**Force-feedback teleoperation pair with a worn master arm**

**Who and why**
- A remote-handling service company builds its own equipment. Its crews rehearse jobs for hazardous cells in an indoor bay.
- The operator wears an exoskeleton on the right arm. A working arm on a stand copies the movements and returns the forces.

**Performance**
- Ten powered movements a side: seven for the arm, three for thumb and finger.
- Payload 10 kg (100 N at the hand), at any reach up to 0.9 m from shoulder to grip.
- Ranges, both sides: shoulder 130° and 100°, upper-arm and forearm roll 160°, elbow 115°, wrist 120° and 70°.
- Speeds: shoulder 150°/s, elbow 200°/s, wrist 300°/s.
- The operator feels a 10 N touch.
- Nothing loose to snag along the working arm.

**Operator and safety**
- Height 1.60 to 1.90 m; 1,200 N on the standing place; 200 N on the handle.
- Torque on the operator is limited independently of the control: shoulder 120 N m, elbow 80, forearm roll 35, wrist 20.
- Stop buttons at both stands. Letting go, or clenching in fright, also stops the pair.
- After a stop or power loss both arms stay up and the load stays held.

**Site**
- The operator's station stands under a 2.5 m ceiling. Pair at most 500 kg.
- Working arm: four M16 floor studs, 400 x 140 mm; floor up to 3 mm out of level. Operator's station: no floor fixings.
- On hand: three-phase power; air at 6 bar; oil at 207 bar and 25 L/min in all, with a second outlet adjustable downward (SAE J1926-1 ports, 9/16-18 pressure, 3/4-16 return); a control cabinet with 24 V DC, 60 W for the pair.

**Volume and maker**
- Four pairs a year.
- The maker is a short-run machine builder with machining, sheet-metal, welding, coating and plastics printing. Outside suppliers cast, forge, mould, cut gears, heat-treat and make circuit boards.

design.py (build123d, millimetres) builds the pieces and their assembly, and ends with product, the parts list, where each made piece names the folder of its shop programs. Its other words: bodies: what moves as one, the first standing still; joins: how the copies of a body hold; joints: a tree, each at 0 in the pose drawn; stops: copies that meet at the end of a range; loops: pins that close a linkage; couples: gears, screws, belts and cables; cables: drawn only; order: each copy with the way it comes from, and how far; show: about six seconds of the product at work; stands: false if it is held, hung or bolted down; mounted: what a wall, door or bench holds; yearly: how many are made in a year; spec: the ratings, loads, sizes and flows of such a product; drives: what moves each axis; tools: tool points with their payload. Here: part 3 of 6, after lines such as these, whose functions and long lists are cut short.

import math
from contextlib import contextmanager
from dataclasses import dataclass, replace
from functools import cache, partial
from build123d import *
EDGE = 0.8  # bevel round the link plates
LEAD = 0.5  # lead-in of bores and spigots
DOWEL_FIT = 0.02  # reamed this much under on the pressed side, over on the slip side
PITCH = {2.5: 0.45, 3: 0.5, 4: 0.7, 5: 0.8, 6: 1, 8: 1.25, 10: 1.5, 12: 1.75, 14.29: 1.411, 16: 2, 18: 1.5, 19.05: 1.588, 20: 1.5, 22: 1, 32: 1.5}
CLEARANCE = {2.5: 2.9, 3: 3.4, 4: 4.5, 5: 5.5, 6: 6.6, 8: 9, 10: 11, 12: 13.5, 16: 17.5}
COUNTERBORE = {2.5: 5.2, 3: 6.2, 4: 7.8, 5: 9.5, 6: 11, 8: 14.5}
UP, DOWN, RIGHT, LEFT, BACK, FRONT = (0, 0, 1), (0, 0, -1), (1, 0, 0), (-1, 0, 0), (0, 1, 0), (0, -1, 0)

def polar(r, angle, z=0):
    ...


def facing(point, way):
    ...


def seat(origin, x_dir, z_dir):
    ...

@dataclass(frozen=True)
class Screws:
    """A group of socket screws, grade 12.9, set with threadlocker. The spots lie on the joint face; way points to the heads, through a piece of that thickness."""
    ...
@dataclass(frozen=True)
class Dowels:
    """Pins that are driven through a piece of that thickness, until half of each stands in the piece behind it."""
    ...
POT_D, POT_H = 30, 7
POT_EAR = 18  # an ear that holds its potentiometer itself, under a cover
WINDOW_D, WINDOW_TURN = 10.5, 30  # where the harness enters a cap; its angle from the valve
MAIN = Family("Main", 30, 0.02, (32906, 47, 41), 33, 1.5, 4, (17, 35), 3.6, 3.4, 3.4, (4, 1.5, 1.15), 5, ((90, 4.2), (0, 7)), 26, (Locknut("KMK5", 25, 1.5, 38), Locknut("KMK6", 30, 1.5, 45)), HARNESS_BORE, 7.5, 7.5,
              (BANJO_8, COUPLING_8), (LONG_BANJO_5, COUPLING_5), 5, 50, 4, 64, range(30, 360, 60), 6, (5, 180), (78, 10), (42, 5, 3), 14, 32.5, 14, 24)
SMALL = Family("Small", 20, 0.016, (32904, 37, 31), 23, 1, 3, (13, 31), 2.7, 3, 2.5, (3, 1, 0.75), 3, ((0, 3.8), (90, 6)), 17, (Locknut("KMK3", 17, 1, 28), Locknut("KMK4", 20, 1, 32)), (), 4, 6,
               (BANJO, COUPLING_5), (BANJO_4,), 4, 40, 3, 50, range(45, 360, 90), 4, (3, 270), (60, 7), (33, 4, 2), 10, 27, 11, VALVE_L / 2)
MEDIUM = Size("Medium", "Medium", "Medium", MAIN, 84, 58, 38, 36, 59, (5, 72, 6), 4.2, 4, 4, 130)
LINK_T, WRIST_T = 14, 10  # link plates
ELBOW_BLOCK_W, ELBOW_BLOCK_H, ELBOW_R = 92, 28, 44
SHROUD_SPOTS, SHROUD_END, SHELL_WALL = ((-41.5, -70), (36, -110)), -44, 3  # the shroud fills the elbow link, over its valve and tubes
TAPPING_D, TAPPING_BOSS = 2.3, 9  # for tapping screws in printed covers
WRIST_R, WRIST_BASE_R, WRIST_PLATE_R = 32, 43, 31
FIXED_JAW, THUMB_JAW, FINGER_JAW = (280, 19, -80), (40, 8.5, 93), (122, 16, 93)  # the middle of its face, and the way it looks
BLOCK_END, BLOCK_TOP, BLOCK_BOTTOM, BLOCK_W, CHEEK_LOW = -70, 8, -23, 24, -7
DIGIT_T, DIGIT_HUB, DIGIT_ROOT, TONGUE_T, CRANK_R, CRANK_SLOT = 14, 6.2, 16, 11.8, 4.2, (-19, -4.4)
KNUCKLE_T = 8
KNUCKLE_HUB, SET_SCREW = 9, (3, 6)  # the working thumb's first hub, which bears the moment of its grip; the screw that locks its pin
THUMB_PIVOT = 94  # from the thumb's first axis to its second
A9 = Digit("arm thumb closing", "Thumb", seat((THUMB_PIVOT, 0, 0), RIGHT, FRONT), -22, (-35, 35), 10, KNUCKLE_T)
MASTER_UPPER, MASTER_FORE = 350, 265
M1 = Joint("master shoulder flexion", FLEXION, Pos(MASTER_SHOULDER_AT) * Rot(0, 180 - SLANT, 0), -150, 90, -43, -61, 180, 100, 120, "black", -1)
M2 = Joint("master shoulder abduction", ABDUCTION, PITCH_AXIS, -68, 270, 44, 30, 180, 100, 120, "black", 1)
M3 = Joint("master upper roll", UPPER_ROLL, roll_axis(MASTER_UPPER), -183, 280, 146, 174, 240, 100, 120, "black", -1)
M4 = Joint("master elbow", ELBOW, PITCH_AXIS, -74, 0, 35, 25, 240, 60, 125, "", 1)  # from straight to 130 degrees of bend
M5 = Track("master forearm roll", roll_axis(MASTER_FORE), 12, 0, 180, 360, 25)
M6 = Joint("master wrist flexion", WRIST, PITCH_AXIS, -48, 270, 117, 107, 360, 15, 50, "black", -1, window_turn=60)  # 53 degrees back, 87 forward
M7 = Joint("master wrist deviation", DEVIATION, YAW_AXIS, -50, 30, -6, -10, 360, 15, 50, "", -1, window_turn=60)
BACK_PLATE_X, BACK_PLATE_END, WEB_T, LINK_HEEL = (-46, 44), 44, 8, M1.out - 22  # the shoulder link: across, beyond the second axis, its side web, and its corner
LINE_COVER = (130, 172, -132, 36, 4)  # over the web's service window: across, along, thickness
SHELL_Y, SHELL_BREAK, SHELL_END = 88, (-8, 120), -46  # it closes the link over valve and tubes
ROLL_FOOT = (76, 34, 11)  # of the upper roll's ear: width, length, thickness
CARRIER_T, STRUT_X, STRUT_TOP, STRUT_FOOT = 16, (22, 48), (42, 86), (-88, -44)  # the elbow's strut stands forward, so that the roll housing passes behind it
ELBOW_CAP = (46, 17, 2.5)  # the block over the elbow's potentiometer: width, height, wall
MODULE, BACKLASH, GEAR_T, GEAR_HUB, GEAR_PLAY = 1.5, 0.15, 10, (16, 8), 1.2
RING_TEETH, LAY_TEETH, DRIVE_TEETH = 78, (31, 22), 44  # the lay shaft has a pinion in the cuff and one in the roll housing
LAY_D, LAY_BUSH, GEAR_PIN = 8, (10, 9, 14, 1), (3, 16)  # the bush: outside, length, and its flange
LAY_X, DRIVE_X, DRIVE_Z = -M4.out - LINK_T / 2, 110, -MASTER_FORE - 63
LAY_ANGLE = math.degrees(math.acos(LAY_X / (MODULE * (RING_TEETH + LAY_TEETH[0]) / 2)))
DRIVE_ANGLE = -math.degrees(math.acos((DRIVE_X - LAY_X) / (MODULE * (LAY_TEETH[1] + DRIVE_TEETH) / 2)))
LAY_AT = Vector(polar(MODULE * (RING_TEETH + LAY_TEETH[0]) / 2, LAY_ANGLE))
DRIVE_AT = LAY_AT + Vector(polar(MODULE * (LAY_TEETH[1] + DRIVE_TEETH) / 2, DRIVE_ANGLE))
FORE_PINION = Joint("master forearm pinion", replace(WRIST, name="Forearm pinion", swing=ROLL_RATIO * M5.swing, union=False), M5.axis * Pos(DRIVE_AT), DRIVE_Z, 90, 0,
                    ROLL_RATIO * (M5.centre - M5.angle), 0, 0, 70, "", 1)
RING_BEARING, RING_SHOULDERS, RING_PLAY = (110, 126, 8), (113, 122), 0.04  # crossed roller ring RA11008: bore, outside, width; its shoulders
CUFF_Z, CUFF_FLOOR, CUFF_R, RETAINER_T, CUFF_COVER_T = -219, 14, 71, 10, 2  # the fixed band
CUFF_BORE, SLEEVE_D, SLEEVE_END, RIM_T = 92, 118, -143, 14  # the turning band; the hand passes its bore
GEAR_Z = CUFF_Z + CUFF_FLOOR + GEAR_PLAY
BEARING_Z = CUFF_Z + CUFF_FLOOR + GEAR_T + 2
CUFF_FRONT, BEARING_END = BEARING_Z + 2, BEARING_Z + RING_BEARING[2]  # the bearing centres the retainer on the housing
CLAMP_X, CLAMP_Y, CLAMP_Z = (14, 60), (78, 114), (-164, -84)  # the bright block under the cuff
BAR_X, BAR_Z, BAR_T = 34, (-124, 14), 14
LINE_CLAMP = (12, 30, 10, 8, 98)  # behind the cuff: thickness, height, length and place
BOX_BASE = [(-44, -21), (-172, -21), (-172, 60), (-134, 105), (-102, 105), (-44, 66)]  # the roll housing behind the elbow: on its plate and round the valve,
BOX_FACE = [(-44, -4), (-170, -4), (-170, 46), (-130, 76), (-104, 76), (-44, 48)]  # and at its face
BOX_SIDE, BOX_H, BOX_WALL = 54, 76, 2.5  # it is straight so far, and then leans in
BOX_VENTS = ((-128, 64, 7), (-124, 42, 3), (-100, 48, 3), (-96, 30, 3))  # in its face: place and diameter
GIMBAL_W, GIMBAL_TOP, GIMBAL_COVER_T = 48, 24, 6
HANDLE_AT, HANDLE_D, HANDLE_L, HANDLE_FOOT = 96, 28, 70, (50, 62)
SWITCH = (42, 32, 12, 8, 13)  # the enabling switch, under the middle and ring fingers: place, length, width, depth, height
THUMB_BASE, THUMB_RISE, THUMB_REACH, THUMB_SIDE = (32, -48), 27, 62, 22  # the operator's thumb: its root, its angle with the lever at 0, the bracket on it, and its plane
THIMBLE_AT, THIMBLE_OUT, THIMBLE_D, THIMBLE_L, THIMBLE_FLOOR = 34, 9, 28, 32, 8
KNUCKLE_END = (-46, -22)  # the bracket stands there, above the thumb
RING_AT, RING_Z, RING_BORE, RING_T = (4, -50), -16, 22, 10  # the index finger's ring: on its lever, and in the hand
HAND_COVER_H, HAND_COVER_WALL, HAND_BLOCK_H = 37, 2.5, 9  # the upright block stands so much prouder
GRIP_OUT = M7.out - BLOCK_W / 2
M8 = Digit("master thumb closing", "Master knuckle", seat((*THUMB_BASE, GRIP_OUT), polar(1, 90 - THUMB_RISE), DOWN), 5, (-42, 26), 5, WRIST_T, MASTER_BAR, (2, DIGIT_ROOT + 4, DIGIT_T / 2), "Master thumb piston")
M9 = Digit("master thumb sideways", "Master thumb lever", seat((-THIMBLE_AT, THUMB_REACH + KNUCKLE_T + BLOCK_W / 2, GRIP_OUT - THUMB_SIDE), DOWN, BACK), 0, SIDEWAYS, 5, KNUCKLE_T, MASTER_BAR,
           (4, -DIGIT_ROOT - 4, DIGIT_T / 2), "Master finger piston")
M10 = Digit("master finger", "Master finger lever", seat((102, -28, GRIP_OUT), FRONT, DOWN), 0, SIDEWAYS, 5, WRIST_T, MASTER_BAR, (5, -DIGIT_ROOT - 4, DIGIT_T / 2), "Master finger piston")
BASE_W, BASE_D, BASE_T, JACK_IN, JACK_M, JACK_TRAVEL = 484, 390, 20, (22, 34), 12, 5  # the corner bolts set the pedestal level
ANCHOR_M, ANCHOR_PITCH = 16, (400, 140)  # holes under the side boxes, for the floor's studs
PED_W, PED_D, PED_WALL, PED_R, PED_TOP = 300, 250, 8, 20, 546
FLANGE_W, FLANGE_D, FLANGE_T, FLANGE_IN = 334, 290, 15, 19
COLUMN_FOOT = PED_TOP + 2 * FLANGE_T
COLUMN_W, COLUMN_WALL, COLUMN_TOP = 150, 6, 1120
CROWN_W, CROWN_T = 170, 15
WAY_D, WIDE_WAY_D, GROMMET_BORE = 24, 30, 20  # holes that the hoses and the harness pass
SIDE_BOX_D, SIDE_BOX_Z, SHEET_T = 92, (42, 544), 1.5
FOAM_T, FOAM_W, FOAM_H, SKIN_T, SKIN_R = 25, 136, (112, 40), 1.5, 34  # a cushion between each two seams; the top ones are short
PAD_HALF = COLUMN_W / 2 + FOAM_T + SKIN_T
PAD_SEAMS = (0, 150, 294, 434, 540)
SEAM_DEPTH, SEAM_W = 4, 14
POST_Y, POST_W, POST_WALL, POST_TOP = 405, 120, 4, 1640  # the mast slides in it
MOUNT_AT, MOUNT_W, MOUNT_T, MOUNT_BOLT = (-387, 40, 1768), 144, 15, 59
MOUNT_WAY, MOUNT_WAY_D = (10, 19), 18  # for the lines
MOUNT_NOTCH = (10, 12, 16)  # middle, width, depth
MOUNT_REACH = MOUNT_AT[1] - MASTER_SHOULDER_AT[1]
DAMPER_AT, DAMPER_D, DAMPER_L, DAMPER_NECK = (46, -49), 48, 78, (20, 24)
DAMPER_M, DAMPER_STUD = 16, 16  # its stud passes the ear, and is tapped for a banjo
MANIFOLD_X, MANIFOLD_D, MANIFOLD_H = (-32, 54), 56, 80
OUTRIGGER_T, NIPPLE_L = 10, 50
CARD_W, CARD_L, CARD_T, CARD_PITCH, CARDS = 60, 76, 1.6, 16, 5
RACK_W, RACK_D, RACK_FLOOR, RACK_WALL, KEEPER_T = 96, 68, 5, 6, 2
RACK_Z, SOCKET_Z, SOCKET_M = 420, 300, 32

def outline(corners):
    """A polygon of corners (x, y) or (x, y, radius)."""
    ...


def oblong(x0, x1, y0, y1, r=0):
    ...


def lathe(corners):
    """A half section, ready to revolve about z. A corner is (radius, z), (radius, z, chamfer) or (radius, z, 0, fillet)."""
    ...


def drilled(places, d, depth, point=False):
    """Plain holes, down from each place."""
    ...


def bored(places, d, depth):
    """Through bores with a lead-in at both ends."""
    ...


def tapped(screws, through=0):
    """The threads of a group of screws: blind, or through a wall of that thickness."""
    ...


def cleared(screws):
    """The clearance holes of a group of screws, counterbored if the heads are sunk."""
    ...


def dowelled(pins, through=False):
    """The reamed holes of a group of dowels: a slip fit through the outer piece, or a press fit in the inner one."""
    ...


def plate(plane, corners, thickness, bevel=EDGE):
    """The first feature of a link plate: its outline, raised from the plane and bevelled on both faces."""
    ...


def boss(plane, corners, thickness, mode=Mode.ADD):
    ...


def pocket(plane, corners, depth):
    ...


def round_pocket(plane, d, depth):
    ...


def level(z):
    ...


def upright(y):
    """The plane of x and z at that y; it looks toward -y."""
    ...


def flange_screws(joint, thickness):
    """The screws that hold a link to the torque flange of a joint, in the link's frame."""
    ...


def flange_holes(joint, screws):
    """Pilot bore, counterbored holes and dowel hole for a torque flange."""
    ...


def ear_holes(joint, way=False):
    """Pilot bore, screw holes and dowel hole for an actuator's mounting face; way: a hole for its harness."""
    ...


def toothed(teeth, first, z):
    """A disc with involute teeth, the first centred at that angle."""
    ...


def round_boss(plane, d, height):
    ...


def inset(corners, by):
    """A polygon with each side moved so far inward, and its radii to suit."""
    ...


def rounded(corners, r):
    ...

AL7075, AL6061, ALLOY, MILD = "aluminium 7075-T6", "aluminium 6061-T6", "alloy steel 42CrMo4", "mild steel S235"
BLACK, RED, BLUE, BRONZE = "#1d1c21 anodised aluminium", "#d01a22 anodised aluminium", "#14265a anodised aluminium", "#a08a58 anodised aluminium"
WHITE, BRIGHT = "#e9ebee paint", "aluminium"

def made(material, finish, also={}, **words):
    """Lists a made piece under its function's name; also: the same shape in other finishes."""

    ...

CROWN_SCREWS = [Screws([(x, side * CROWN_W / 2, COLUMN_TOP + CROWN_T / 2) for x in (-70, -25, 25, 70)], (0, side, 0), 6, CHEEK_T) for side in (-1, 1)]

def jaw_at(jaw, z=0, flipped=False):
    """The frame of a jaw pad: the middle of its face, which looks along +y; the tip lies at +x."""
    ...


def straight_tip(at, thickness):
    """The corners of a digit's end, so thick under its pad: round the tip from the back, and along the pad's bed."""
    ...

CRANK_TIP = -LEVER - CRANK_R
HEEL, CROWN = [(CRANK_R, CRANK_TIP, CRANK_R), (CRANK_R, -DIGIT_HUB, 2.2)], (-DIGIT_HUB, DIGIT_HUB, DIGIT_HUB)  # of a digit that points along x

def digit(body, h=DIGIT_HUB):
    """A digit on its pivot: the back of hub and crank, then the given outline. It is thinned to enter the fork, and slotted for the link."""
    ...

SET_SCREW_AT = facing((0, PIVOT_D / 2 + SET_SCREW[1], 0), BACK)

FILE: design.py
@made(ALLOY, "nickel")  # bought quenched and tempered, yield 750 MPa
def make_thumb_knuckle():
    h, side, web, end = KNUCKLE_HUB, BLOCK_W / 2, 19, THUMB_PIVOT - 4
    with BuildPart() as part:
        digit([*HEEL, (web, -DIGIT_HUB, 3), (web, side, 2.2), (end, side), (end, side + KNUCKLE_T, 4), (4, side + KNUCKLE_T, 4), (4, h, 2.2), (-h, h, h - 2)], h)  # a wide neck bears the thumb's grip
        drilled([SET_SCREW_AT], SET_SCREW[0], SET_SCREW[1] + 0.6)
        cleared(A9.screws())
    return part.part


@made(AL7075, BRIGHT)
def make_thumb():
    h = DIGIT_HUB
    with BuildPart() as part:
        digit([*HEEL, (20, -h, 12), *straight_tip(jaw_at(THUMB_JAW), 7)[:2], (20, 4.7, 12), (12, h, 12), CROWN])
    return part.part


@made(AL7075, BRIGHT)
def make_moving_finger():
    h = DIGIT_HUB
    with BuildPart() as part:
        digit([*HEEL, (20, -h, 20), *straight_tip(jaw_at(FINGER_JAW), 8), (22, h, 10), CROWN])
    return part.part


BRACKET_SCREWS = Screws([(x, THUMB_REACH, 0) for x in (KNUCKLE_END[0] + 6, KNUCKLE_END[1] - 6)], BACK, 4, KNUCKLE_T, bite=8)
THIMBLE_SCREW = Screws([(THIMBLE_OUT, -THIMBLE_AT, -DIGIT_T / 2)], UP, 5, DIGIT_T, bite=7)
RING_SCREWS = Screws([(RING_AT[0] + x, RING_AT[1], -DIGIT_T / 2) for x in (-7, 7)], UP, 4, DIGIT_T, bite=8)


@made(AL7075, BLACK)
def make_master_knuckle():
    """It lies along the operator's thumb, outside the grip plate."""
    h, (top, low) = DIGIT_HUB, KNUCKLE_END
    with BuildPart() as part:
        digit([(CRANK_R, CRANK_TIP, CRANK_R), (10, 0, 20), (10, 38, 20), (low, THUMB_REACH - 5, 3), (low, THUMB_REACH), (top, THUMB_REACH), (top, THUMB_REACH - 10, 4), (-h, 32, 10)])
        tapped(BRACKET_SCREWS)
    return part.part


@made(AL7075, BLACK)
def make_thumb_bracket():
    """It reaches over the grip plate and the thumb, to the handle's side; the second cylinder lies along it."""
    with BuildPart() as part:
        plate(upright(THUMB_REACH + KNUCKLE_T), oblong(*KNUCKLE_END, GRIP_OUT - THUMB_SIDE + 12, DIGIT_T / 2, 3), KNUCKLE_T)
        cleared(BRACKET_SCREWS)
        cleared(M9.screws())
    return part.part


@made(AL7075, BLACK)
def make_master_thumb_lever():
    r, end, x = 9, -THIMBLE_AT - 9, THIMBLE_OUT
    with BuildPart() as part:
        digit([(-2, CRANK_TIP - 3, 3), (-2, -22, 4), (x - r, end, r - 1), (x + r, end, r - 1), (x + r, -26, 6), (r + 1, -16, 6), (r + 1, DIGIT_HUB, 8), CROWN])
        cleared(THIMBLE_SCREW)
    return part.part


@made(AL6061, BLACK)
def make_thimble():
    r = THIMBLE_D / 2
    with BuildPart() as part:
        revolve(lathe([(0, 0), (r, 0, 4), (r, -THIMBLE_L, LEAD), (r - 2, -THIMBLE_L, LEAD), (r - 2, -THIMBLE_FLOOR), (0, -THIMBLE_FLOOR)]), Axis.Z)
        tapped(replace(THIMBLE_SCREW, spots=[(0, 0, 0)]), THIMBLE_FLOOR)
    return part.part


@made(AL7075, BLACK)
def make_master_finger_lever():
    (x, y), w = RING_AT, 13
    with BuildPart() as part:
        digit([(-2, CRANK_TIP - 3, 3), (-2, y + 13, 6), (x - w, y + 7, 3), (x - w, y - 7, 4), (x + w, y - 7, 4), (x + w, y + 7, 3), (12, y + 13, 6), (12, DIGIT_HUB, 10), CROWN])
        cleared(RING_SCREWS)
    return part.part


@made(AL6061, BLACK)
def make_finger_ring():
    """It stands on its lever, before the handle; the index finger lies along its bore."""
    (x, y), z, r = RING_AT, GRIP_OUT - RING_Z, RING_BORE / 2 + 3
    with BuildPart() as part:
        plate(upright(y + RING_T / 2), [(x - r, -DIGIT_T / 2), (x - r, z - r, r), (x + r, z - r, r), (x + r, -DIGIT_T / 2)], RING_T)
        bored([facing((x, y + RING_T / 2, z), BACK)], RING_BORE, RING_T)
        tapped(RING_SCREWS)
    return part.part


# ================================================================ master; each piece lies in the frame of its link

MOUNT_FRAME = Pos(MOUNT_AT)
MOUNT_SCREWS = Screws([(j * MOUNT_BOLT, MOUNT_T, k * MOUNT_BOLT) for j in (-1, 1) for k in (-1, 1)], FRONT, 8, MOUNT_T, bite=10)
GUSSET_X, GUSSET_T, GUSSET_L = -44, 14, 80
MASTER_EAR_SCREWS = Screws([(x, MOUNT_REACH, M1.rear - MAIN.ear / 2) for x in (-34, -11, 12)], BACK, 6, MOUNT_T)
GUSSET_SCREWS = Screws([(GUSSET_X + GUSSET_T / 2, MOUNT_REACH, M1.rear + z) for z in (26, 56)], BACK, 6, MOUNT_T)
BRACE_SCREWS = Screws([(GUSSET_X + GUSSET_T / 2, MOUNT_REACH - y, M1.rear) for y in (30, 80, 130)], DOWN, 6, MAIN.ear)


@made(AL6061, BLACK)
def make_mounting_plate():
    half, (x, width, depth) = MOUNT_W / 2, MOUNT_NOTCH
    with BuildPart() as part:
        notch = [(x + width / 2, half, 1), (x + width / 2, half - depth, width / 2 - 1), (x - width / 2, half - depth, width / 2 - 1), (x - width / 2, half, 1)]
        plate(upright(MOUNT_T), [(-half, -half, 3), (half, -half, 3), (half, half, 3), *notch, (-half, half, 3)], MOUNT_T)
        cleared(MOUNT_SCREWS)
        bored([facing((MOUNT_WAY[0], 0, MOUNT_WAY[1]), FRONT)], MOUNT_WAY_D, MOUNT_T)
        for screws in (MASTER_EAR_SCREWS, GUSSET_SCREWS):
            cleared(replace(screws, frame=MOUNT_FRAME.inverse() * M1.axis))
    return part.part


@made(AL7075, BLACK)
def make_master_ear():
    joint, r, (x, y) = replace(M1, axis=Location()), ELBOW_R, DAMPER_AT
    with BuildPart() as part:
        plate(level(M1.rear - MAIN.ear), [(-r, MOUNT_REACH), (-r, -r, r), (20, -r, 10), (x - 10, y - 13, 10), (x + 13, y - 13, 12), (x + 13, y + 10, 10), (r, -14, 20), (r, MOUNT_REACH)], MAIN.ear)
        ear_holes(joint, way=True)
        tapped(MASTER_EAR_SCREWS)
        cleared(BRACE_SCREWS)
        drilled([Pos(x, y, M1.rear)], DAMPER_M, MAIN.ear)  # for the damper's stud
    return part.part


@made(AL6061, BLACK)
def make_master_gusset():
    with BuildPart() as part:
        plate(Plane.YZ.offset(GUSSET_X), [(MOUNT_REACH, M1.rear), (MOUNT_REACH, M1.rear + GUSSET_L), (MOUNT_REACH - 16, M1.rear + GUSSET_L, 6), (70, M1.rear + 12, 4), (70, M1.rear)], GUSSET_T)
        tapped(GUSSET_SCREWS)
        tapped(BRACE_SCREWS)
    return part.part


LEG_FLANGE, WEB_X, BACK_Y = flange_screws(M1, LINK_T), BACK_PLATE_X[1], -M2.rear
LEG_SCREWS = Screws([(x, BACK_Y, M1.out + LINK_T / 2) for x in (-36, -14, 8, 30)], BACK, 6, MAIN.ear)
WEB_SCREWS = Screws([(WEB_X, BACK_Y + MAIN.ear / 2, z) for z in (-160, -112, -64, -36, 34)] + [(WEB_X, y, M1.out + LINK_T / 2) for y in (62, 104, 146)], RIGHT, 5, WEB_T)
LINE_COVER_SCREWS = Screws([(WEB_X + WEB_T, y, z) for y in (LINE_COVER[0] + 5, LINE_COVER[1] - 5) for z in range(LINE_COVER[2] + 8, LINE_COVER[3], 38)], RIGHT, 3, LINE_COVER[4], sunk=False, bite=6)
SHELL_SPOTS = [(WEB_X, SHELL_Y + 7, z) for z in (M1.out + 30, SHELL_END - 10)]


@made(AL7075, BLACK)
def make_master_shoulder_leg():
    r, (x0, x1) = ELBOW_R, BACK_PLATE_X
    with BuildPart() as part:
        plate(level(M1.out), [(-r, -r, r), (x1, -r, r), (x1, BACK_Y), (x0, BACK_Y), (x0, SHELL_BREAK[1], 20), (-20, 60, 30), (-r, 20, 30)], LINK_T)
        flange_holes(M1, LEG_FLANGE)
        tapped(LEG_SCREWS)
        tapped(replace(WEB_SCREWS, spots=WEB_SCREWS.spots[5:]))
    return part.part


@made(AL7075, BLACK)
def make_master_back_plate():
    (x0, x1), end = BACK_PLATE_X, BACK_PLATE_END
    with BuildPart() as part:
        plate(upright(BACK_Y + MAIN.ear), [(x0, end, end), (x1, end, 3), (x1, LINK_HEEL, 3), (x0, LINK_HEEL, 3)], MAIN.ear)
        ear_holes(M2, way=True)
        cleared(LEG_SCREWS)
        tapped(replace(WEB_SCREWS, spots=WEB_SCREWS.spots[:5]))
    return part.part

@made(AL6061, BLACK)
def make_master_shoulder_web():
    """The gusset between leg and back plate; it runs on beside the second drum."""
    back, (y0, y1, z0, *_) = BACK_Y + MAIN.ear, LINE_COVER
    with BuildPart() as part:
        plate(Plane.YZ.offset(WEB_X), [(back, LINK_HEEL, 3), (back, BACK_PLATE_END, 3), (y0 - 14, BACK_PLATE_END, 8), (SHELL_Y - 2, 0, 20), (SHELL_Y - 2, M1.out + 54, 30), (50, M1.out + LINK_T, 4), (50, M1.out, 3), (SHELL_Y, LINK_HEEL, 8)], WEB_T)
        pocket(Plane.YZ.offset(WEB_X), oblong(y0 + 10, y1 - 10, z0 + 12, SHELL_END, 6), WEB_T)
        cleared(WEB_SCREWS)
        tapped(LINE_COVER_SCREWS, WEB_T)
        drilled([facing((WEB_X + WEB_T, y, z), RIGHT) for _, y, z in SHELL_SPOTS], CLEARANCE[3], WEB_T)
    return part.part


@made(AL6061, BLACK)
def make_line_cover():
    *sides, thickness = LINE_COVER
    with BuildPart() as part:
        plate(Plane.YZ.offset(WEB_X + WEB_T), oblong(*sides, 3), thickness)
        cleared(LINE_COVER_SCREWS)
    return part.part


@made("PA12", "black plastic")
def make_master_shoulder_shell():
    (x0, x1), (bx, by), start = BACK_PLATE_X, SHELL_BREAK, M1.out + LINK_T
    body = [(x1, BACK_Y), (x0, BACK_Y), (x0, by), (bx, SHELL_Y), (x1, SHELL_Y)]
    room = inset(body, SHELL_WALL)
    with BuildPart() as part:
        boss(level(start), [*body[:2], (*body[2], 8), (*body[3], 8), body[4]], SHELL_END - start)
        pocket(level(start), [(x1, BACK_Y), (room[1][0], BACK_Y), (*room[2], 5), (*room[3], 5), (x1, room[4][1])], SHELL_END - start)
        pocket(upright(SHELL_Y + SHELL_WALL), oblong(0, 28, start - 8, start + 16, 6), SHELL_WALL)  # for tubes and harness
        for spot in SHELL_SPOTS:
            round_boss(Plane(spot, z_dir=LEFT), TAPPING_BOSS, 16)
        drilled([facing(spot, RIGHT) for spot in SHELL_SPOTS], TAPPING_D, 13)
    return part.part


# The upper roll is a drum on the line from shoulder to elbow, beside the operator's arm; its pieces lie in the frames of the upper arm and of the elbow link
DROP_FLANGE, DROP_Z, ROLL_EAR_X = flange_screws(M2, LINK_T), M2.out + LINK_T, MASTER_UPPER + M3.rear - MAIN.ear
DROP_SCREWS = Screws([(ROLL_EAR_X + x, y, DROP_Z) for x, ys in ((7, (-27, 27)), (26, (-27, -9, 9, 27))) for y in ys], DOWN, 6, LINK_T)
CARRIER_FLANGE, STRUT_Z, STRUT_Y = flange_screws(M3, CARRIER_T), M3.out + CARRIER_T, -M4.rear
STRUT_ROWS = (STRUT_X[0] + 6.5, STRUT_X[1] - 6.5)
CARRIER_SCREWS = Screws([(x, y, STRUT_Z) for x in STRUT_ROWS for y in (STRUT_TOP[0] + 8, STRUT_TOP[1] - 8)], DOWN, 6, CARRIER_T, bite=11)
CARRIER_DOWELS = Dowels([(x, sum(STRUT_TOP) / 2, STRUT_Z) for x in STRUT_ROWS], DOWN, 5, CARRIER_T)
ELBOW_EAR_SCREWS = Screws([(x, STRUT_Y, z) for x in STRUT_ROWS for z in (STRUT_FOOT[0] + 8, STRUT_FOOT[1] - 8)], BACK, 6, POT_EAR, bite=12)
ELBOW_EAR_DOWELS = Dowels([(x, STRUT_Y, sum(STRUT_FOOT) / 2) for x in STRUT_ROWS], BACK, 5, POT_EAR)
ELBOW_CAP_AT = M4.mount * Rot(0, 0, M4.side * WINDOW_TURN) * Pos(0, 0, -POT_EAR)
ELBOW_CAP_SCREWS = Screws([polar(21.5, angle) for angle in range(45, 360, 90)], DOWN, 3, ELBOW_CAP[1], bite=4, frame=ELBOW_CAP_AT)


@made(AL7075, BLACK)
def make_master_drop_plate():
    """The whole lower master hangs on it."""
    r, half, end = ELBOW_R - 2, ROLL_FOOT[0] / 2, ROLL_EAR_X + ROLL_FOOT[1]
    with BuildPart() as part:
        plate(level(M2.out), [(-r, r, r), (-r, -r, r), (14, -r, 36), (44, -half, 20), (end, -half, 4), (end, half, 4), (44, half, 20), (14, r, 36)], LINK_T)
        flange_holes(M2, DROP_FLANGE)
        cleared(DROP_SCREWS)
    return part.part


@made(AL7075, BLACK)
def make_master_roll_ear():
    r, (width, length, thickness) = MEDIUM.outside / 2, ROLL_FOOT
    with BuildPart() as part:
        boss(Plane.YZ.offset(ROLL_EAR_X), [(-r, r, r), (-r, -18, 30), (-width / 2, DROP_Z + thickness), (-width / 2, DROP_Z), (width / 2, DROP_Z), (width / 2, DROP_Z + thickness), (r, -18, 30), (r, r, r)], MAIN.ear)
        chamfer(faces().sort_by(Axis.X)[0].edges(), EDGE)
        boss(Plane.YZ.offset(ROLL_EAR_X + MAIN.ear), oblong(-width / 2, width / 2, DROP_Z, DROP_Z + thickness), length - MAIN.ear)
        ear_holes(M3)
        tapped(replace(DROP_SCREWS, spots=DROP_SCREWS.spots[:2]))
        tapped(replace(DROP_SCREWS, spots=DROP_SCREWS.spots[2:]), thickness)
    return part.part


@made(AL7075, BLACK)
def make_roll_carrier():
    r, (x0, x1), end = MAIN.flange[0] / 2 + 1, STRUT_X, STRUT_TOP[1] + 1
    with BuildPart() as part:
        plate(level(M3.out), [(-r, -r, r), (r, -r, r), (r, 8, 20), (x1 + 1, 30, 20), (x1 + 1, end, 3), (x0 - 1, end, 3), (x0 - 1, r + 2, 8), (-r, r, r - 4)], CARRIER_T)
        flange_holes(M3, CARRIER_FLANGE)
        cleared(CARRIER_SCREWS)
        dowelled(CARRIER_DOWELS, through=True)
    return part.part


@made(AL7075, BLACK)
def make_master_elbow_strut():
    (y0, y1), (z0, z1) = STRUT_TOP, STRUT_FOOT
    corners = [(y0, STRUT_Z), (y1, STRUT_Z), (y1, STRUT_Z + 18, 10), (STRUT_Y - 20, z0, 10), (STRUT_Y, z0), (STRUT_Y, z1), (STRUT_Y - 40, z1, 16), (y0, STRUT_Z + 38, 16)]
    with BuildPart() as part:
        plate(Plane.YZ.offset(STRUT_X[0]), corners, STRUT_X[1] - STRUT_X[0])
        for screws, pins in ((CARRIER_SCREWS, CARRIER_DOWELS), (ELBOW_EAR_SCREWS, ELBOW_EAR_DOWELS)):
            tapped(screws)
            dowelled(pins)
    return part.part


@made(AL7075, BLACK)
def make_master_elbow_ear():
    r, front, top = ELBOW_R - 2, STRUT_X[1] + 1, STRUT_FOOT[0] - 1
    with BuildPart() as part:
        plate(upright(STRUT_Y + POT_EAR), [(-r, 17, 4), (-17, r, 4), (17, r, 4), (r, 17, 4), (r, -26, 4), (front, -36, 4), (front, top, 4), (STRUT_X[0] - 1, top, 4), (STRUT_X[0] - 1, -r, 6), (-17, -r, 4), (-r, -17, 4)], POT_EAR)
        ear_holes(M4)
        cleared(ELBOW_EAR_SCREWS)
        dowelled(ELBOW_EAR_DOWELS, through=True)
        tapped(ELBOW_CAP_SCREWS)
    return part.part


@made("PA12", "#2e2a2c plastic")
def make_master_elbow_cap():
    """The harness turns in it, from the drum's side into the hollow shaft."""
    width, height, wall = ELBOW_CAP
    with BuildPart() as part:
        boss(level(-height), oblong(-width / 2, width / 2, -width / 2, width / 2, 3), height)
        chamfer(faces().sort_by(Axis.Z)[0].edges(), 1.5)
        round_pocket(level(wall - height), POT_D, height)
        pocket(level(wall - height), oblong(-4, 4, 0, width), height)
        cleared(replace(ELBOW_CAP_SCREWS, frame=Location()))
    return part.part


# The forearm roll: its actuator lies in the housing behind the elbow, and turns the cuff's sleeve by a lay shaft. Its pieces lie in the frames of the forearm, of the roll axis and of the cuff link
TAIL_Z, PLATE_FRONT, PLATE_Y = M4.out + LINK_T, MASTER_FORE + CUFF_Z, (-42, 102)
TAIL_FLANGE = flange_screws(M4, LINK_T)
CUFF_SCREWS = [Screws([(LAY_X, y, CUFF_Z) for y in ys], UP, 5, through, most=7) for ys, through in (((LAY_AT.Y - 16, LAY_AT.Y + 16), CUFF_FLOOR), ((-30, 88), CUFF_FRONT - CUFF_Z))]
CUFF_DOWELS = Dowels([(LAY_X + 3, y, CUFF_Z) for y in (-18, 78)], UP, 5, CUFF_FRONT - CUFF_Z)
CUFF_OUTLINE = [(-CUFF_R, -CUFF_R, CUFF_R), (44, -CUFF_R, 62), (78, -34, 18), (102, 50, 40), (72, PLATE_Y[1] + 2, 24), (-30, 122, 22), (-CUFF_R, 26, 66)]
RETAINER_SCREWS = Screws([polar(RING_BEARING[1] / 2 + 4, a, CUFF_FRONT) for a in (5, *range(72, 313, 40))] + [(46, 96, CUFF_FRONT)], UP, 3, RETAINER_T + CUFF_COVER_T, sunk=False, bite=8)
RING_SPIGOT, PINION_ROOM = 2, MODULE * (LAY_TEETH[0] + 2) + 3  # the gear enters the bearing so far
RING_GEAR_SCREWS = Screws([polar((CUFF_BORE + RING_BEARING[0]) / 4 + 0.5, a, BEARING_Z + RING_SPIGOT) for a in range(0, 360, 45)], DOWN, 3, BEARING_Z + RING_SPIGOT - GEAR_Z, bite=6.2)
RIM_SCREWS = Screws([polar((CUFF_BORE + SLEEVE_D) / 4, a, SLEEVE_END) for a in range(0, 360, 45)], UP, 4, RIM_T, bite=8)
CLAMP_SCREWS = Screws([(x, CLAMP_Y[0], SLEEVE_END + RIM_T / 2) for x in (CLAMP_X[0] + 9, sum(CLAMP_X) / 2, CLAMP_X[1] - 9)], BACK, 6, CLAMP_Y[1] - CLAMP_Y[0], bite=11)
BAR_FOOT_SCREWS = Screws([(BAR_X + BAR_T, y, z) for y in (CLAMP_Y[0] + 9, CLAMP_Y[1] - 7) for z in (BAR_Z[0] + 8, CLAMP_Z[1] - 8)], LEFT, 5, BAR_T, bite=7)
BAR_FLOOR = -M6.rear
BAR_SCREWS = Screws([(BAR_X + BAR_T / 2, BAR_FLOOR, z) for z in (-45, -28, -11, 6)], BACK, 5, SMALL.ear, bite=8)
LINE_CLAMP_AT = seat((*LINE_CLAMP[3:], CUFF_Z), BACK, DOWN)
LINE_CLAMP_SCREW, LINE_CLAMP_BORES = Screws([(-11, 0, 0)], UP, 4, LINE_CLAMP[0], sunk=False, bite=8, frame=LINE_CLAMP_AT), (-2, 4, 10)
FORE_PINION_FLANGE = flange_screws(FORE_PINION, GEAR_T)
FORE_EAR_X = MASTER_FORE + FORE_PINION.rear - POT_EAR
FORE_EAR_SCREWS = Screws([(FORE_EAR_X + POT_EAR / 2, DRIVE_AT.Y + y, M4.out) for y in (-20, 0, 20)], UP, 5, LINK_T)
FORE_EAR_DOWELS = Dowels([(FORE_EAR_X + POT_EAR / 2, DRIVE_AT.Y + y, M4.out) for y in (-10, 10)], UP, 5, LINK_T)
LAY_BACK = DRIVE_Z + GEAR_T + GEAR_PLAY  # the plate's face before the rear pinion
LAY_ENDS = (DRIVE_Z - GEAR_HUB[1], GEAR_Z + GEAR_T + GEAR_HUB[1])
LAY_WINDOW = (MASTER_FORE + LAY_BACK - 42, MASTER_FORE + LAY_BACK, LAY_AT.Y - 22, LAY_AT.Y + 22)
BOX_SPOTS, BOX_GRIP = [(x, y, M4.out) for x, y in ((-76, -15.5), (-136, -15.5), (-154.5, 72), (-82, 85))], 8  # its screws, and the grip under their heads
BOX_WAY = (-143, -106, 57, 77, 7)  # the lines' hole in the plate
GUARD_H, GUARD_WALL = 16, 2
GUARD_SCREWS = Screws([(x, LAY_WINDOW[2] - 8, TAIL_Z) for x in (-86, -60)], UP, 3, 3, sunk=False, bite=5)


@made(AL7075, BLACK)
def make_master_elbow_plate():
    """The forearm's frame: its tail carries the roll's actuator, and the lay shaft runs in its thickness."""
    low, high = PLATE_Y
    notch = [(PLATE_FRONT, LAY_AT.Y + 9), (PLATE_FRONT - 4, LAY_AT.Y + 9, 3.2), (PLATE_FRONT - 4, LAY_AT.Y - 9, 3.2), (PLATE_FRONT, LAY_AT.Y - 9)]  # the drill of the lay shaft's bore reaches no further
    with BuildPart() as part:
        plate(level(M4.out), [(PLATE_FRONT, low), (-32, low, 30), (*BOX_BASE[0], 8), *rounded(BOX_BASE[1:5], 6), (-46, 80, 30), (PLATE_FRONT, high), *notch], LINK_T)
        flange_holes(M4, TAIL_FLANGE)
        pocket(level(M4.out), oblong(*LAY_WINDOW, 3.2), LINK_T)
        pocket(level(M4.out), [(-38, 54, 4), (30, 54, 6), (30, 89, 6), (-38, 73, 4)], LINK_T)
        for screws in CUFF_SCREWS:
            tapped(replace(screws, frame=M5.axis))
        dowelled(replace(CUFF_DOWELS, frame=M5.axis))
        drilled([M5.axis * Pos(LAY_AT) * Pos(0, 0, CUFF_Z)], LAY_BUSH[0] - DOWEL_FIT, CUFF_Z - LAY_BACK)
        cleared(FORE_EAR_SCREWS)
        dowelled(FORE_EAR_DOWELS, through=True)
        pocket(level(M4.out), oblong(*BOX_WAY), LINK_T)
        tapped(GUARD_SCREWS)
        drilled([facing(p, DOWN) for p in BOX_SPOTS], CLEARANCE[3], LINK_T)
        drilled([Pos(x, y, TAIL_Z) for x, y, _ in BOX_SPOTS], COUNTERBORE[3], LINK_T - BOX_GRIP)
    return part.part


def box_body(wall):
    """The roll housing, so far inside its skin: from its plate to its face."""
    levels = ((BOX_BASE, 0), (BOX_BASE, BOX_SIDE), (BOX_FACE, BOX_H - wall))
    with BuildPart() as part:
        loft([level(M4.out - height) * outline(inset(rounded(corners, 6), wall)) for corners, height in levels], ruled=True)
    return part.part


@made("PA12", "black plastic")
def make_roll_housing():
    """It holds the forearm roll's actuator, its valve and the first pair of gears."""
    face = M4.out - BOX_H
    with BuildPart() as part:
        add(box_body(0))
        add(box_body(BOX_WALL), mode=Mode.SUBTRACT)
        for x, y, z in BOX_SPOTS:
            round_boss(Plane((x, y, z), z_dir=DOWN), TAPPING_BOSS, 15)
        drilled([Pos(p) for p in BOX_SPOTS], TAPPING_D, 13)
        pocket(level(face), [(-120, 68), (-62, 44), (-63, 42), (-121, 66)], 1)
        for *spot, hole in BOX_VENTS:
            drilled([facing((*spot, face), DOWN)], hole, BOX_WALL)
    return part.part


@made("PA12", "black plastic")
def make_pinion_guard():
    """It closes the rear pinion's window on the operator's side."""
    x0, x1, y0, y1 = LAY_WINDOW
    with BuildPart() as part:
        boss(level(TAIL_Z), oblong(x0 - GUARD_WALL, x1 + GUARD_WALL, y0 - GUARD_WALL, y1 + GUARD_WALL, 5), GUARD_H)
        fillet(faces().sort_by(Axis.Z)[-1].edges(), 2.5)
        boss(level(TAIL_Z), oblong(x0 + 2, x1 - 2, y0 - 13, y0, 3), GUARD_SCREWS.through)
        pocket(level(TAIL_Z), oblong(*LAY_WINDOW, 3), GUARD_H - GUARD_WALL)
        cleared(GUARD_SCREWS)
    return part.part


@made(AL7075, BLACK)
def make_master_forearm_ear():
    x, y, r = DRIVE_AT.X, DRIVE_AT.Y, WRIST_R - 1
    with BuildPart() as part:
        plate(Plane.YZ.offset(FORE_EAR_X), [(y - r + 3, M4.out), (y - r, -x + 10, 20), (y - r, -x - r, r), (y + r, -x - r, r), (y + r, -x + 10, 20), (y + r - 3, M4.out)], POT_EAR)
        ear_holes(FORE_PINION)
        tapped(FORE_EAR_SCREWS)
        dowelled(FORE_EAR_DOWELS)
    return part.part


@made(AL7075, BLACK)
def make_forearm_pinion():
    with BuildPart() as part:
        toothed(DRIVE_TEETH, DRIVE_ANGLE + 180, DRIVE_Z)
        flange_holes(FORE_PINION, FORE_PINION_FLANGE)
    return part.part


def lay_pinion(teeth, first):
    """Its hub looks along +z, and is pinned to the lay shaft."""
    with BuildPart() as part:
        toothed(teeth, first, 0)
        round_boss(level(GEAR_T), *GEAR_HUB)
        bored([Pos(0, 0, GEAR_T + GEAR_HUB[1])], LAY_D + DOWEL_FIT, GEAR_T + GEAR_HUB[1])
        drilled([facing((GEAR_HUB[0] / 2, 0, GEAR_T + GEAR_HUB[1] / 2), RIGHT)], GEAR_PIN[0] - DOWEL_FIT, GEAR_HUB[0])
    return part.part


@made(ALLOY, "blackened steel")
def make_cuff_pinion():
    return lay_pinion(LAY_TEETH[0], LAY_ANGLE + 180)


@made(ALLOY, "blackened steel")
def make_lay_pinion():
    return lay_pinion(LAY_TEETH[1], 180 / LAY_TEETH[1] - DRIVE_ANGLE)


@made(ALLOY, "ground steel")
def make_lay_shaft():
    low, high = LAY_ENDS
    with BuildPart() as part:
        round_boss(level(low), LAY_D, high - low)
        drilled([facing((LAY_D / 2, 0, z), RIGHT) for z in (low + GEAR_HUB[1] / 2, high - GEAR_HUB[1] / 2)], GEAR_PIN[0] - DOWEL_FIT, LAY_D)
    return part.part


@made(AL6061, WHITE)
def make_cuff_housing():
    """The cuff's fixed band: it closes round ring gear and pinion, and seats the crossed roller ring."""
    floor, depth = level(CUFF_Z + CUFF_FLOOR), CUFF_FRONT - CUFF_Z - CUFF_FLOOR
    with BuildPart() as part:
        boss(level(CUFF_Z), CUFF_OUTLINE, CUFF_FRONT - CUFF_Z)
        chamfer(faces().sort_by(Axis.Z)[0].edges(), 1.8)
        round_pocket(floor, RING_SHOULDERS[1], depth)
        round_pocket(level(BEARING_Z), RING_BEARING[1] + RING_PLAY, CUFF_FRONT - BEARING_Z)
        round_pocket(floor.shift_origin(LAY_AT + floor.origin), PINION_ROOM, depth)
        bored([Pos(floor.origin)], CUFF_BORE + 4, CUFF_FLOOR)
        drilled([Pos(LAY_AT + floor.origin)], LAY_BUSH[0] - DOWEL_FIT, CUFF_FLOOR)
        tapped(LINE_CLAMP_SCREW)
        for screws in CUFF_SCREWS:
            cleared(screws)
        dowelled(CUFF_DOWELS, through=True)
        tapped(RETAINER_SCREWS)
    return part.part


@made(AL7075, BLACK)
def make_cuff_retainer():
    """It seats and clamps the bearing's outer ring, and covers the pinion."""
    with BuildPart() as part:
        boss(level(CUFF_FRONT), CUFF_OUTLINE, RETAINER_T)
        round_pocket(level(CUFF_FRONT), RING_SHOULDERS[1], RETAINER_T)
        round_pocket(level(CUFF_FRONT), RING_BEARING[1] + RING_PLAY, BEARING_END - CUFF_FRONT)
        drilled([facing(LAY_AT + Vector(0, 0, CUFF_FRONT), DOWN)], GEAR_HUB[0] + 3, LAY_ENDS[1] + 1.5 - CUFF_FRONT)
        cleared(replace(RETAINER_SCREWS, through=RETAINER_T))
    return part.part


@made("aluminium 5052-H32", WHITE)
def make_cuff_cover():
    """Its bore closes the gap round the sleeve."""
    with BuildPart() as part:
        boss(level(CUFF_FRONT + RETAINER_T), CUFF_OUTLINE, CUFF_COVER_T)
        round_pocket(level(CUFF_FRONT + RETAINER_T), SLEEVE_D + 2, CUFF_COVER_T)
        drilled([at * Pos(0, 0, RETAINER_SCREWS.through) for at in RETAINER_SCREWS.places], CLEARANCE[3], CUFF_COVER_T)
    return part.part


@made(AL7075, BLACK)
def make_cuff_gear():
    with BuildPart() as part:
        toothed(RING_TEETH, LAY_ANGLE - M5.angle + 180 / RING_TEETH, GEAR_Z)
        round_boss(level(GEAR_Z + GEAR_T), RING_SHOULDERS[0], BEARING_Z - GEAR_Z - GEAR_T)
        round_boss(level(BEARING_Z), RING_BEARING[0] - RING_PLAY, RING_SPIGOT)
        bored([Pos(0, 0, BEARING_Z + RING_SPIGOT)], CUFF_BORE, RING_GEAR_SCREWS.through)
        cleared(RING_GEAR_SCREWS)
    return part.part


STRAP_SLOT, STRAP_FLOOR = (-158, 4, 22), -36  # in the top of the sleeve: place, width, length


@made(AL6061, WHITE)
def make_cuff_sleeve():
    """The cuff's turning band."""
    bore, journal, shoulder, r, end = CUFF_BORE / 2, (RING_BEARING[0] - RING_PLAY) / 2, RING_SHOULDERS[0] / 2, SLEEVE_D / 2, BEARING_Z + RING_SPIGOT
    z, width, length = STRAP_SLOT
    with BuildPart() as part:
        revolve(lathe([(bore, end, LEAD), (journal, end, LEAD), (journal, BEARING_END), (shoulder, BEARING_END), (shoulder, BEARING_END + 1), (r, BEARING_END + 1, LEAD), (r, SLEEVE_END, LEAD), (bore, SLEEVE_END, LEAD)]), Axis.Z)
        pocket(upright(STRAP_FLOOR), oblong(length / 2, 1.5 * length, z - width / 2, z + width / 2, width / 2), r)
        tapped(RING_GEAR_SCREWS)
        tapped(RIM_SCREWS)
    return part.part


@made(AL7075, BLACK)
def make_cuff_rim():
    """Its leg stands on the bar's clamp."""
    r, (x0, x1), foot = SLEEVE_D / 2, CLAMP_X, CLAMP_Y[0]
    with BuildPart() as part:
        plate(level(SLEEVE_END), [(-r, -r, r), (r, -r, r), (r, foot), (x0, foot), (x0 - 14, r, 12), (-r, r, r - 8)], RIM_T)
        bored([Pos(0, 0, SLEEVE_END + RIM_T)], CUFF_BORE, RIM_T)
        cleared(RIM_SCREWS)
        tapped(CLAMP_SCREWS)
    return part.part


@made(AL6061, BRIGHT)
def make_bar_clamp():
    (x0, x1), (z0, z1), cheek = CLAMP_X, CLAMP_Z, BAR_X + BAR_T
    with BuildPart() as part:
        plate(upright(CLAMP_Y[1]), [(x0, z0, 2), (x1, z0, 2), (x1, z1, 2), (cheek, z1), (cheek, BAR_Z[0] - 5, 4.2), (x0, BAR_Z[0] - 5, 2)], CLAMP_Y[1] - CLAMP_Y[0])
        cleared(CLAMP_SCREWS)
        tapped(BAR_FOOT_SCREWS)
    return part.part


@made(AL7075, "#2e2428 anodised aluminium")
def make_master_forearm_bar():
    (z0, z1), top = BAR_Z, CLAMP_Y[0] + 2
    with BuildPart() as part:
        plate(Plane.YZ.offset(BAR_X), [(top, z0, 2), (CLAMP_Y[1] + 2, z0, 2), (BAR_FLOOR, -78, 20), (BAR_FLOOR, z1, 2), (top + 6, z1, 4)], BAR_T)
        cleared(BAR_FOOT_SCREWS)
        tapped(BAR_SCREWS)
    return part.part


@made(AL7075, BLACK)
def make_master_wrist_ear():
    r, edge = WRIST_R, BAR_X + BAR_T
    with BuildPart() as part:
        plate(upright(BAR_FLOOR + SMALL.ear), [(-r, r, r), (r - 6, r, 10), (edge, BAR_Z[1], 3), (edge, -52, 3), (r - 2, -52, 4), (12, -r, 10), (-r, -r, r)], SMALL.ear)
        ear_holes(M6)
        cleared(BAR_SCREWS)
    return part.part


GIMBAL_FLANGE = flange_screws(M6, WRIST_T)
GIMBAL_Y = M7.rear - POT_EAR
GIMBAL_SCREWS = Screws([(x, M7.rear - POT_EAR / 2, M6.out + WRIST_T) for x in (-16, 0, 16)], DOWN, 5, WRIST_T, bite=6)
GIMBAL_COVER_SCREWS = Screws([(x, GIMBAL_Y, z) for x, z in ((-8, -29), (8, -29), (-20.5, 0), (20.5, 0))], FRONT, 2.5, GIMBAL_COVER_T, bite=4.5)
HAND_COVER = [(0, -36, 8), (-30, -98, 6), (-4, -126, 4), (2, -152, 5), (38, -146, 5), (46, -136, 6), (96, -130, 8), (122, -76, 8), (124, -20, 3), (138, -16, 4), (139, 28, 4), (130, 32, 3),
              (114, 108, 6), (34, 94, 6), (44, 46, 10), (58, 24, 10), (42, -18, 20)]
HAND_BLOCK = [(2, -44, 6), (-24, -97, 6), (-2, -119, 5), (22, -119, 5), (40, -76, 8), (30, -44, 6)]
HAND_WINDOW, HOSE_SLOT = [(-4, -92, 4), (13, -107, 4), (31, -76, 4), (15, -62, 4)], (43, 57, -129, -107, 6)  # the thumb's hoses leave by the one and go in by the other
HAND_COVER_SCREWS = Screws([(x, y, M7.out) for x, y in ((8, -130), (64, -12), (108, 86), (67, 88))], DOWN, 3, HAND_COVER_H, bite=6)
GRIP_WAY = (70, 22, 16)  # for the lines
GRIP_FLANGE = flange_screws(M7, WRIST_T)
HANDLE_FOOT_SCREWS = Screws([(HANDLE_AT + x, sum(HANDLE_FOOT) / 2, M7.out + WRIST_T) for x in (-11, 11)], DOWN, 5, WRIST_T, bite=8)
HANDLE_SCREW = Screws([(HANDLE_AT, HANDLE_FOOT[0], 0)], BACK, 6, HANDLE_FOOT[1] - HANDLE_FOOT[0])
HANDLE = seat((HANDLE_AT, HANDLE_FOOT[0], 0), RIGHT, FRONT)
SWITCH_SEAT = Plane((HANDLE_D / 2 - SWITCH[3], 0, SWITCH[0]), BACK, RIGHT)
SWITCH_SCREWS = Screws([(0, y, 0) for y in (-9, 9)], DOWN, 3, HANDLE_D - SWITCH[3], bite=4, frame=Location(SWITCH_SEAT))


@made(AL7075, BLACK)
def make_master_gimbal_plate():
    r, half = WRIST_PLATE_R, GIMBAL_W / 2
    with BuildPart() as part:
        plate(level(M6.out), [(-r, r, r), (-r, -14, 20), (-half, -40, 20), (-half, GIMBAL_Y, 2), (half, GIMBAL_Y, 2), (half, -40, 20), (r, -14, 20), (r, r, r)], WRIST_T)
        flange_holes(M6, GIMBAL_FLANGE)
        cleared(GIMBAL_SCREWS)
    return part.part


@made(AL7075, BLACK)
def make_master_gimbal_ear():
    r, half, foot = WRIST_PLATE_R, GIMBAL_W / 2, M6.out + WRIST_T
    with BuildPart() as part:
        plate(upright(M7.rear), [(-half, foot), (half, foot), (r, -12, 20), (r, r, r), (-r, r, r), (-r, -12, 20)], POT_EAR)
        ear_holes(M7)
        tapped(GIMBAL_SCREWS)
        tapped(GIMBAL_COVER_SCREWS)
    return part.part


@made("PA12", "#2e2a2c plastic")
def make_gimbal_cover():
    """It lies over the potentiometer and its lead."""
    half, face = GIMBAL_W / 2, upright(GIMBAL_Y)
    with BuildPart() as part:
        boss(face, oblong(-half, half, M6.out, GIMBAL_TOP, 5), GIMBAL_COVER_T)
        chamfer(faces().sort_by(Axis.Y)[0].edges(), 1.5)
        round_pocket(face, POT_D, GIMBAL_COVER_T - 2)
        pocket(Plane(M7.mount * Rot(0, 0, 90 + M7.side * M7.window_turn)).offset(2 - POT_EAR - GIMBAL_COVER_T), oblong(0, 2 * half, -2, 2), GIMBAL_COVER_T - 2)
        cleared(GIMBAL_COVER_SCREWS)
    return part.part


@made(AL6061, BLACK)
def make_grip_plate():
    r = WRIST_PLATE_R
    with BuildPart() as part:
        plate(level(M7.out), [(-r, r, r), (-r, -24, 30), (-2, -44, 12), (-26, -98, 6), (2, -138, 6), (17, -136, 5), (20, -104, 10), (40, -62, 10), (46, -38, 8), (122, -36, 6), (134, -14, 6), (134, 26, 8), (113, 106, 6),
                              (60, 99, 6), (60, 30, 10), (56, 2, 8), (36, 0, 8), (16, r, 14)], WRIST_T)
        flange_holes(M7, GRIP_FLANGE)
        for screws in (HANDLE_FOOT_SCREWS, M8.screws(), M10.screws()):
            cleared(screws)
        tapped(HAND_COVER_SCREWS, WRIST_T)
        bored([Pos(*GRIP_WAY[:2], M7.out + WRIST_T)], GRIP_WAY[2], WRIST_T)
    return part.part


@made("PA12", "black plastic")
def make_hand_cover():
    """An upright block over the thumb's cylinder and knuckle, and a ribbed one over the finger's; the finger's lever and the thumb's hoses pass it."""
    face, w = M7.out - HAND_COVER_H, HAND_COVER_WALL
    with BuildPart() as part:
        boss(level(face), HAND_COVER, HAND_COVER_H)
        chamfer(faces().sort_by(Axis.Z)[0].edges(), 1.2)
        boss(level(face - HAND_BLOCK_H), HAND_BLOCK, HAND_BLOCK_H)
        chamfer(faces().sort_by(Axis.Z)[0].edges(), 1.2)
        pocket(level(face + w), inset(HAND_COVER, w), HAND_COVER_H)
        pocket(level(face - HAND_BLOCK_H + w), inset(HAND_BLOCK, w), HAND_BLOCK_H)
        pocket(level(M7.out - 5), oblong(22, 150, -160, -40), 5)  # the thumb's second cylinder passes under its rim
        pocket(level(GRIP_OUT - DIGIT_T / 2 - 3), oblong(112, 150, -56, 2), BLOCK_W)
        pocket(level(face + w), oblong(112, 150, -45, -21), HAND_COVER_H)  # for the lead of the lever's gauge
        pocket(level(face - HAND_BLOCK_H), HAND_WINDOW, w)
        pocket(level(face), oblong(*HOSE_SLOT), w)
        boss(level(face - 1.5), oblong(84, 118, -70, -26, 3), 1.5)  # the name plate's pad
        for y in (-20, 44, 58, 72):
            pocket(level(face), oblong(60, 118, y, y + 2), 1)
        for x, y, z in HAND_COVER_SCREWS.spots:
            round_boss(Plane((x, y, face + 1.5)), TAPPING_BOSS + 1, HAND_COVER_H - 1.5)
        cleared(HAND_COVER_SCREWS)
    return part.part


@made(AL6061, BLACK)
def make_handle_foot():
    with BuildPart() as part:
        plate(upright(HANDLE_FOOT[1]), [(HANDLE_AT - 17, M7.out + WRIST_T), (HANDLE_AT + 17, M7.out + WRIST_T), (HANDLE_AT + 17, 17, 17), (HANDLE_AT - 17, 17, 17)], HANDLE_SCREW.through)
        tapped(HANDLE_FOOT_SCREWS)
        cleared(HANDLE_SCREW)
    return part.part


@made(AL6061, BLACK)
def make_handle():
    r, (place, length, width, depth, _) = HANDLE_D / 2, SWITCH
    with BuildPart() as part:
        revolve(lathe([(0, 0), (r - 2, 0, LEAD), (r - 2, 8), (r, 22), (r, HANDLE_L, 2), (0, HANDLE_L)]), Axis.Z)
        tapped(replace(HANDLE_SCREW, spots=[(0, 0, 0)], way=DOWN))
        pocket(SWITCH_SEAT, oblong(-width / 2, width / 2, -length / 2, length / 2, 4), depth)
        pocket(SWITCH_SEAT.offset(2), oblong(-2, 2, -place, 0), depth)  # for the switch's lead
        cleared(SWITCH_SCREWS)
    return part.part


# ================================================================ pedestal and column, in the pedestal's frame

JACKS = [(j * (BASE_W / 2 - JACK_IN[0]), k * (BASE_D / 2 - JACK_IN[1]), BASE_T) for j in (-1, 1) for k in (-1, 1)]
ANCHORS = [(j * ANCHOR_PITCH[0] / 2, k * ANCHOR_PITCH[1] / 2, BASE_T) for j in (-1, 1) for k in (-1, 1)]
COLUMN_SCREWS = Screws([(j * (FLANGE_W / 2 - FLANGE_IN), k * (FLANGE_D / 2 - FLANGE_IN), PED_TOP + FLANGE_T) for j in (-1, 1) for k in (-1, 1)], UP, 12, FLANGE_T, sunk=False, bite=15)
OUTRIGGER_SCREWS = Screws([(x, y, BASE_T) for x in (-196, -176) for y in (146, 176)], UP, 8, OUTRIGGER_T, sunk=False, bite=10)
MANIFOLD_SCREWS = Screws([(MANIFOLD_X[0] + 8, -19, 0), (MANIFOLD_X[1] - 8, 19, 0)], UP, 6, MANIFOLD_H, most=22, bite=8)

SPACER_L = SIDE_BOX_D - SHEET_T
SPACERS = [(y, z) for y in (-80, 80) for z in (SIDE_BOX_Z[0] + 40, SIDE_BOX_Z[1] - 40)]
RACK_SPOTS = [(k * 1.5 * CARD_PITCH, 0, 0) for k in (-1, 1)]
RACK_SCREWS = Screws(RACK_SPOTS, UP, 4, RACK_FLOOR, sunk=False, bite=5)
SIDES = [Location(), Rot(0, 0, 180)]  # right and left
PEDESTAL_RACK = seat((PED_W / 2, 0, RACK_Z), BACK, RIGHT)
RACK_WAY_Z, HOSE_WAY = RACK_Z - 70, (-90, 110)  # holes in the pedestal's sides, and in its back
CROWN_WAY = (-40, -44)
TOOLING_D = 6.6  # two holes by which a plate is held while its edge is broken; tube, pad or post covers them
TOOLING, POST_TOOLING = [(k * 90, 0) for k in (-1, 1)], [(k * 35, POST_Y) for k in (-1, 1)]


def tube(plane, w, d, wall, r, length):
    boss(plane, oblong(-w / 2, w / 2, -d / 2, d / 2, r), length)
    pocket(plane, oblong(wall - w / 2, w / 2 - wall, wall - d / 2, d / 2 - wall, r - wall), length)


@made(MILD, WHITE)
def make_pedestal_base():
    with BuildPart() as part:
        plate(level(0), oblong(-BASE_W / 2, BASE_W / 2, -BASE_D / 2, BASE_D / 2, 4), BASE_T, 0)
        drilled([Pos(p) for p in ANCHORS], CLEARANCE[ANCHOR_M], BASE_T)
        drilled([Pos(p) for p in JACKS], JACK_M, BASE_T)
        drilled([Pos(x, y, BASE_T) for x, y in TOOLING], TOOLING_D, BASE_T)
        tapped(OUTRIGGER_SCREWS, BASE_T)
    return part.part


@made(MILD, WHITE, threads=[{"male": False, "d": SOCKET_M, "pitch": PITCH[SOCKET_M], "from": [0, PED_D / 2, SOCKET_Z], "to": [0, PED_D / 2 - PED_WALL, SOCKET_Z]}])
def make_pedestal_tube():
    with BuildPart() as part:
        tube(level(BASE_T), PED_W, PED_D, PED_WALL, PED_R, PED_TOP - BASE_T)
        for side in SIDES:
            tapped(replace(RACK_SCREWS, frame=side * PEDESTAL_RACK), PED_WALL)
            drilled([side * facing((PED_W / 2, y, z), RIGHT) for y, z in SPACERS], 5, PED_WALL)
            drilled([side * facing((PED_W / 2, 0, RACK_WAY_Z), RIGHT)], WAY_D, PED_WALL)
        drilled([facing((HOSE_WAY[0], PED_D / 2, HOSE_WAY[1]), BACK)], WAY_D, PED_WALL)
        drilled([facing((0, PED_D / 2, SOCKET_Z), BACK)], SOCKET_M, PED_WALL)
    return part.part


def column_flange(z):
    plate(level(z), oblong(-FLANGE_W / 2, FLANGE_W / 2, -FLANGE_D / 2, FLANGE_D / 2, 4), FLANGE_T, 0)
    drilled([Pos(0, 0, z + FLANGE_T)], COLUMN_W - 30, FLANGE_T)
    drilled([Pos(x, y, z + FLANGE_T) for x, y in TOOLING], TOOLING_D, FLANGE_T)


@made(MILD, WHITE)
def make_pedestal_flange():
    with BuildPart() as part:
        column_flange(PED_TOP)
        tapped(COLUMN_SCREWS, FLANGE_T)
    return part.part


@made(MILD, WHITE)
def make_column_flange():
    with BuildPart() as part:
        column_flange(PED_TOP + FLANGE_T)
        cleared(COLUMN_SCREWS)
    return part.part


@made(MILD, WHITE)
def make_column_tube():
    with BuildPart() as part:
        tube(level(COLUMN_FOOT), COLUMN_W, COLUMN_W, COLUMN_WALL, 2 * COLUMN_WALL, COLUMN_TOP - COLUMN_FOOT)
    return part.part


@made(MILD, WHITE)
def make_column_crown():
    half = CROWN_W / 2
    with BuildPart() as part:
        plate(level(COLUMN_TOP), oblong(-half, half, -half, half, 2), CROWN_T, 0)
        drilled([Pos(*CROWN_WAY, COLUMN_TOP + CROWN_T)], WIDE_WAY_D, CROWN_T)
        for screws in CROWN_SCREWS:
            tapped(screws)
    return part.part


def cushion(height):
    with BuildPart() as part:
        plate(level(0), oblong(-FOAM_W / 2, FOAM_W / 2, SEAM_W, SEAM_W + height, 2), FOAM_T, 0)
    return part.part


@made("foam", "dark grey foam")
def make_pad_foam():
    return cushion(FOAM_H[0])


@made("foam", "dark grey foam")
def make_pad_top_foam():
    return cushion(FOAM_H[1])


def pad_half(inset):
    """Half of the quilted pad, so far inside its skin: cushions between stitched seams, drawn in at the top."""
    rows = [(0, 1), (SEAM_W, 0)]
    for z in PAD_SEAMS[1:-1]:
        rows += [(z - SEAM_W, 0), (z, SEAM_DEPTH), (z + SEAM_W, 0)]
    rows += [(PAD_SEAMS[-1] - 60, 0), (PAD_SEAMS[-1], 2 * SEAM_DEPTH)]
    sections = []
    for z, drawn in rows:
        half, r = PAD_HALF + 3 - inset - drawn, SKIN_R - inset
        sections.append(level(z) * outline([(-half, inset), (-half, -half + 3, r), (half, -half + 3, r), (half, inset)]))
    with BuildPart() as part:
        loft(sections, ruled=True)
    return part.part


@made("leather", "#1f2226 plastic")
def make_pad_skin():
    with BuildPart() as part:
        add(pad_half(0))
        add(pad_half(SKIN_T), mode=Mode.SUBTRACT)
    return part.part
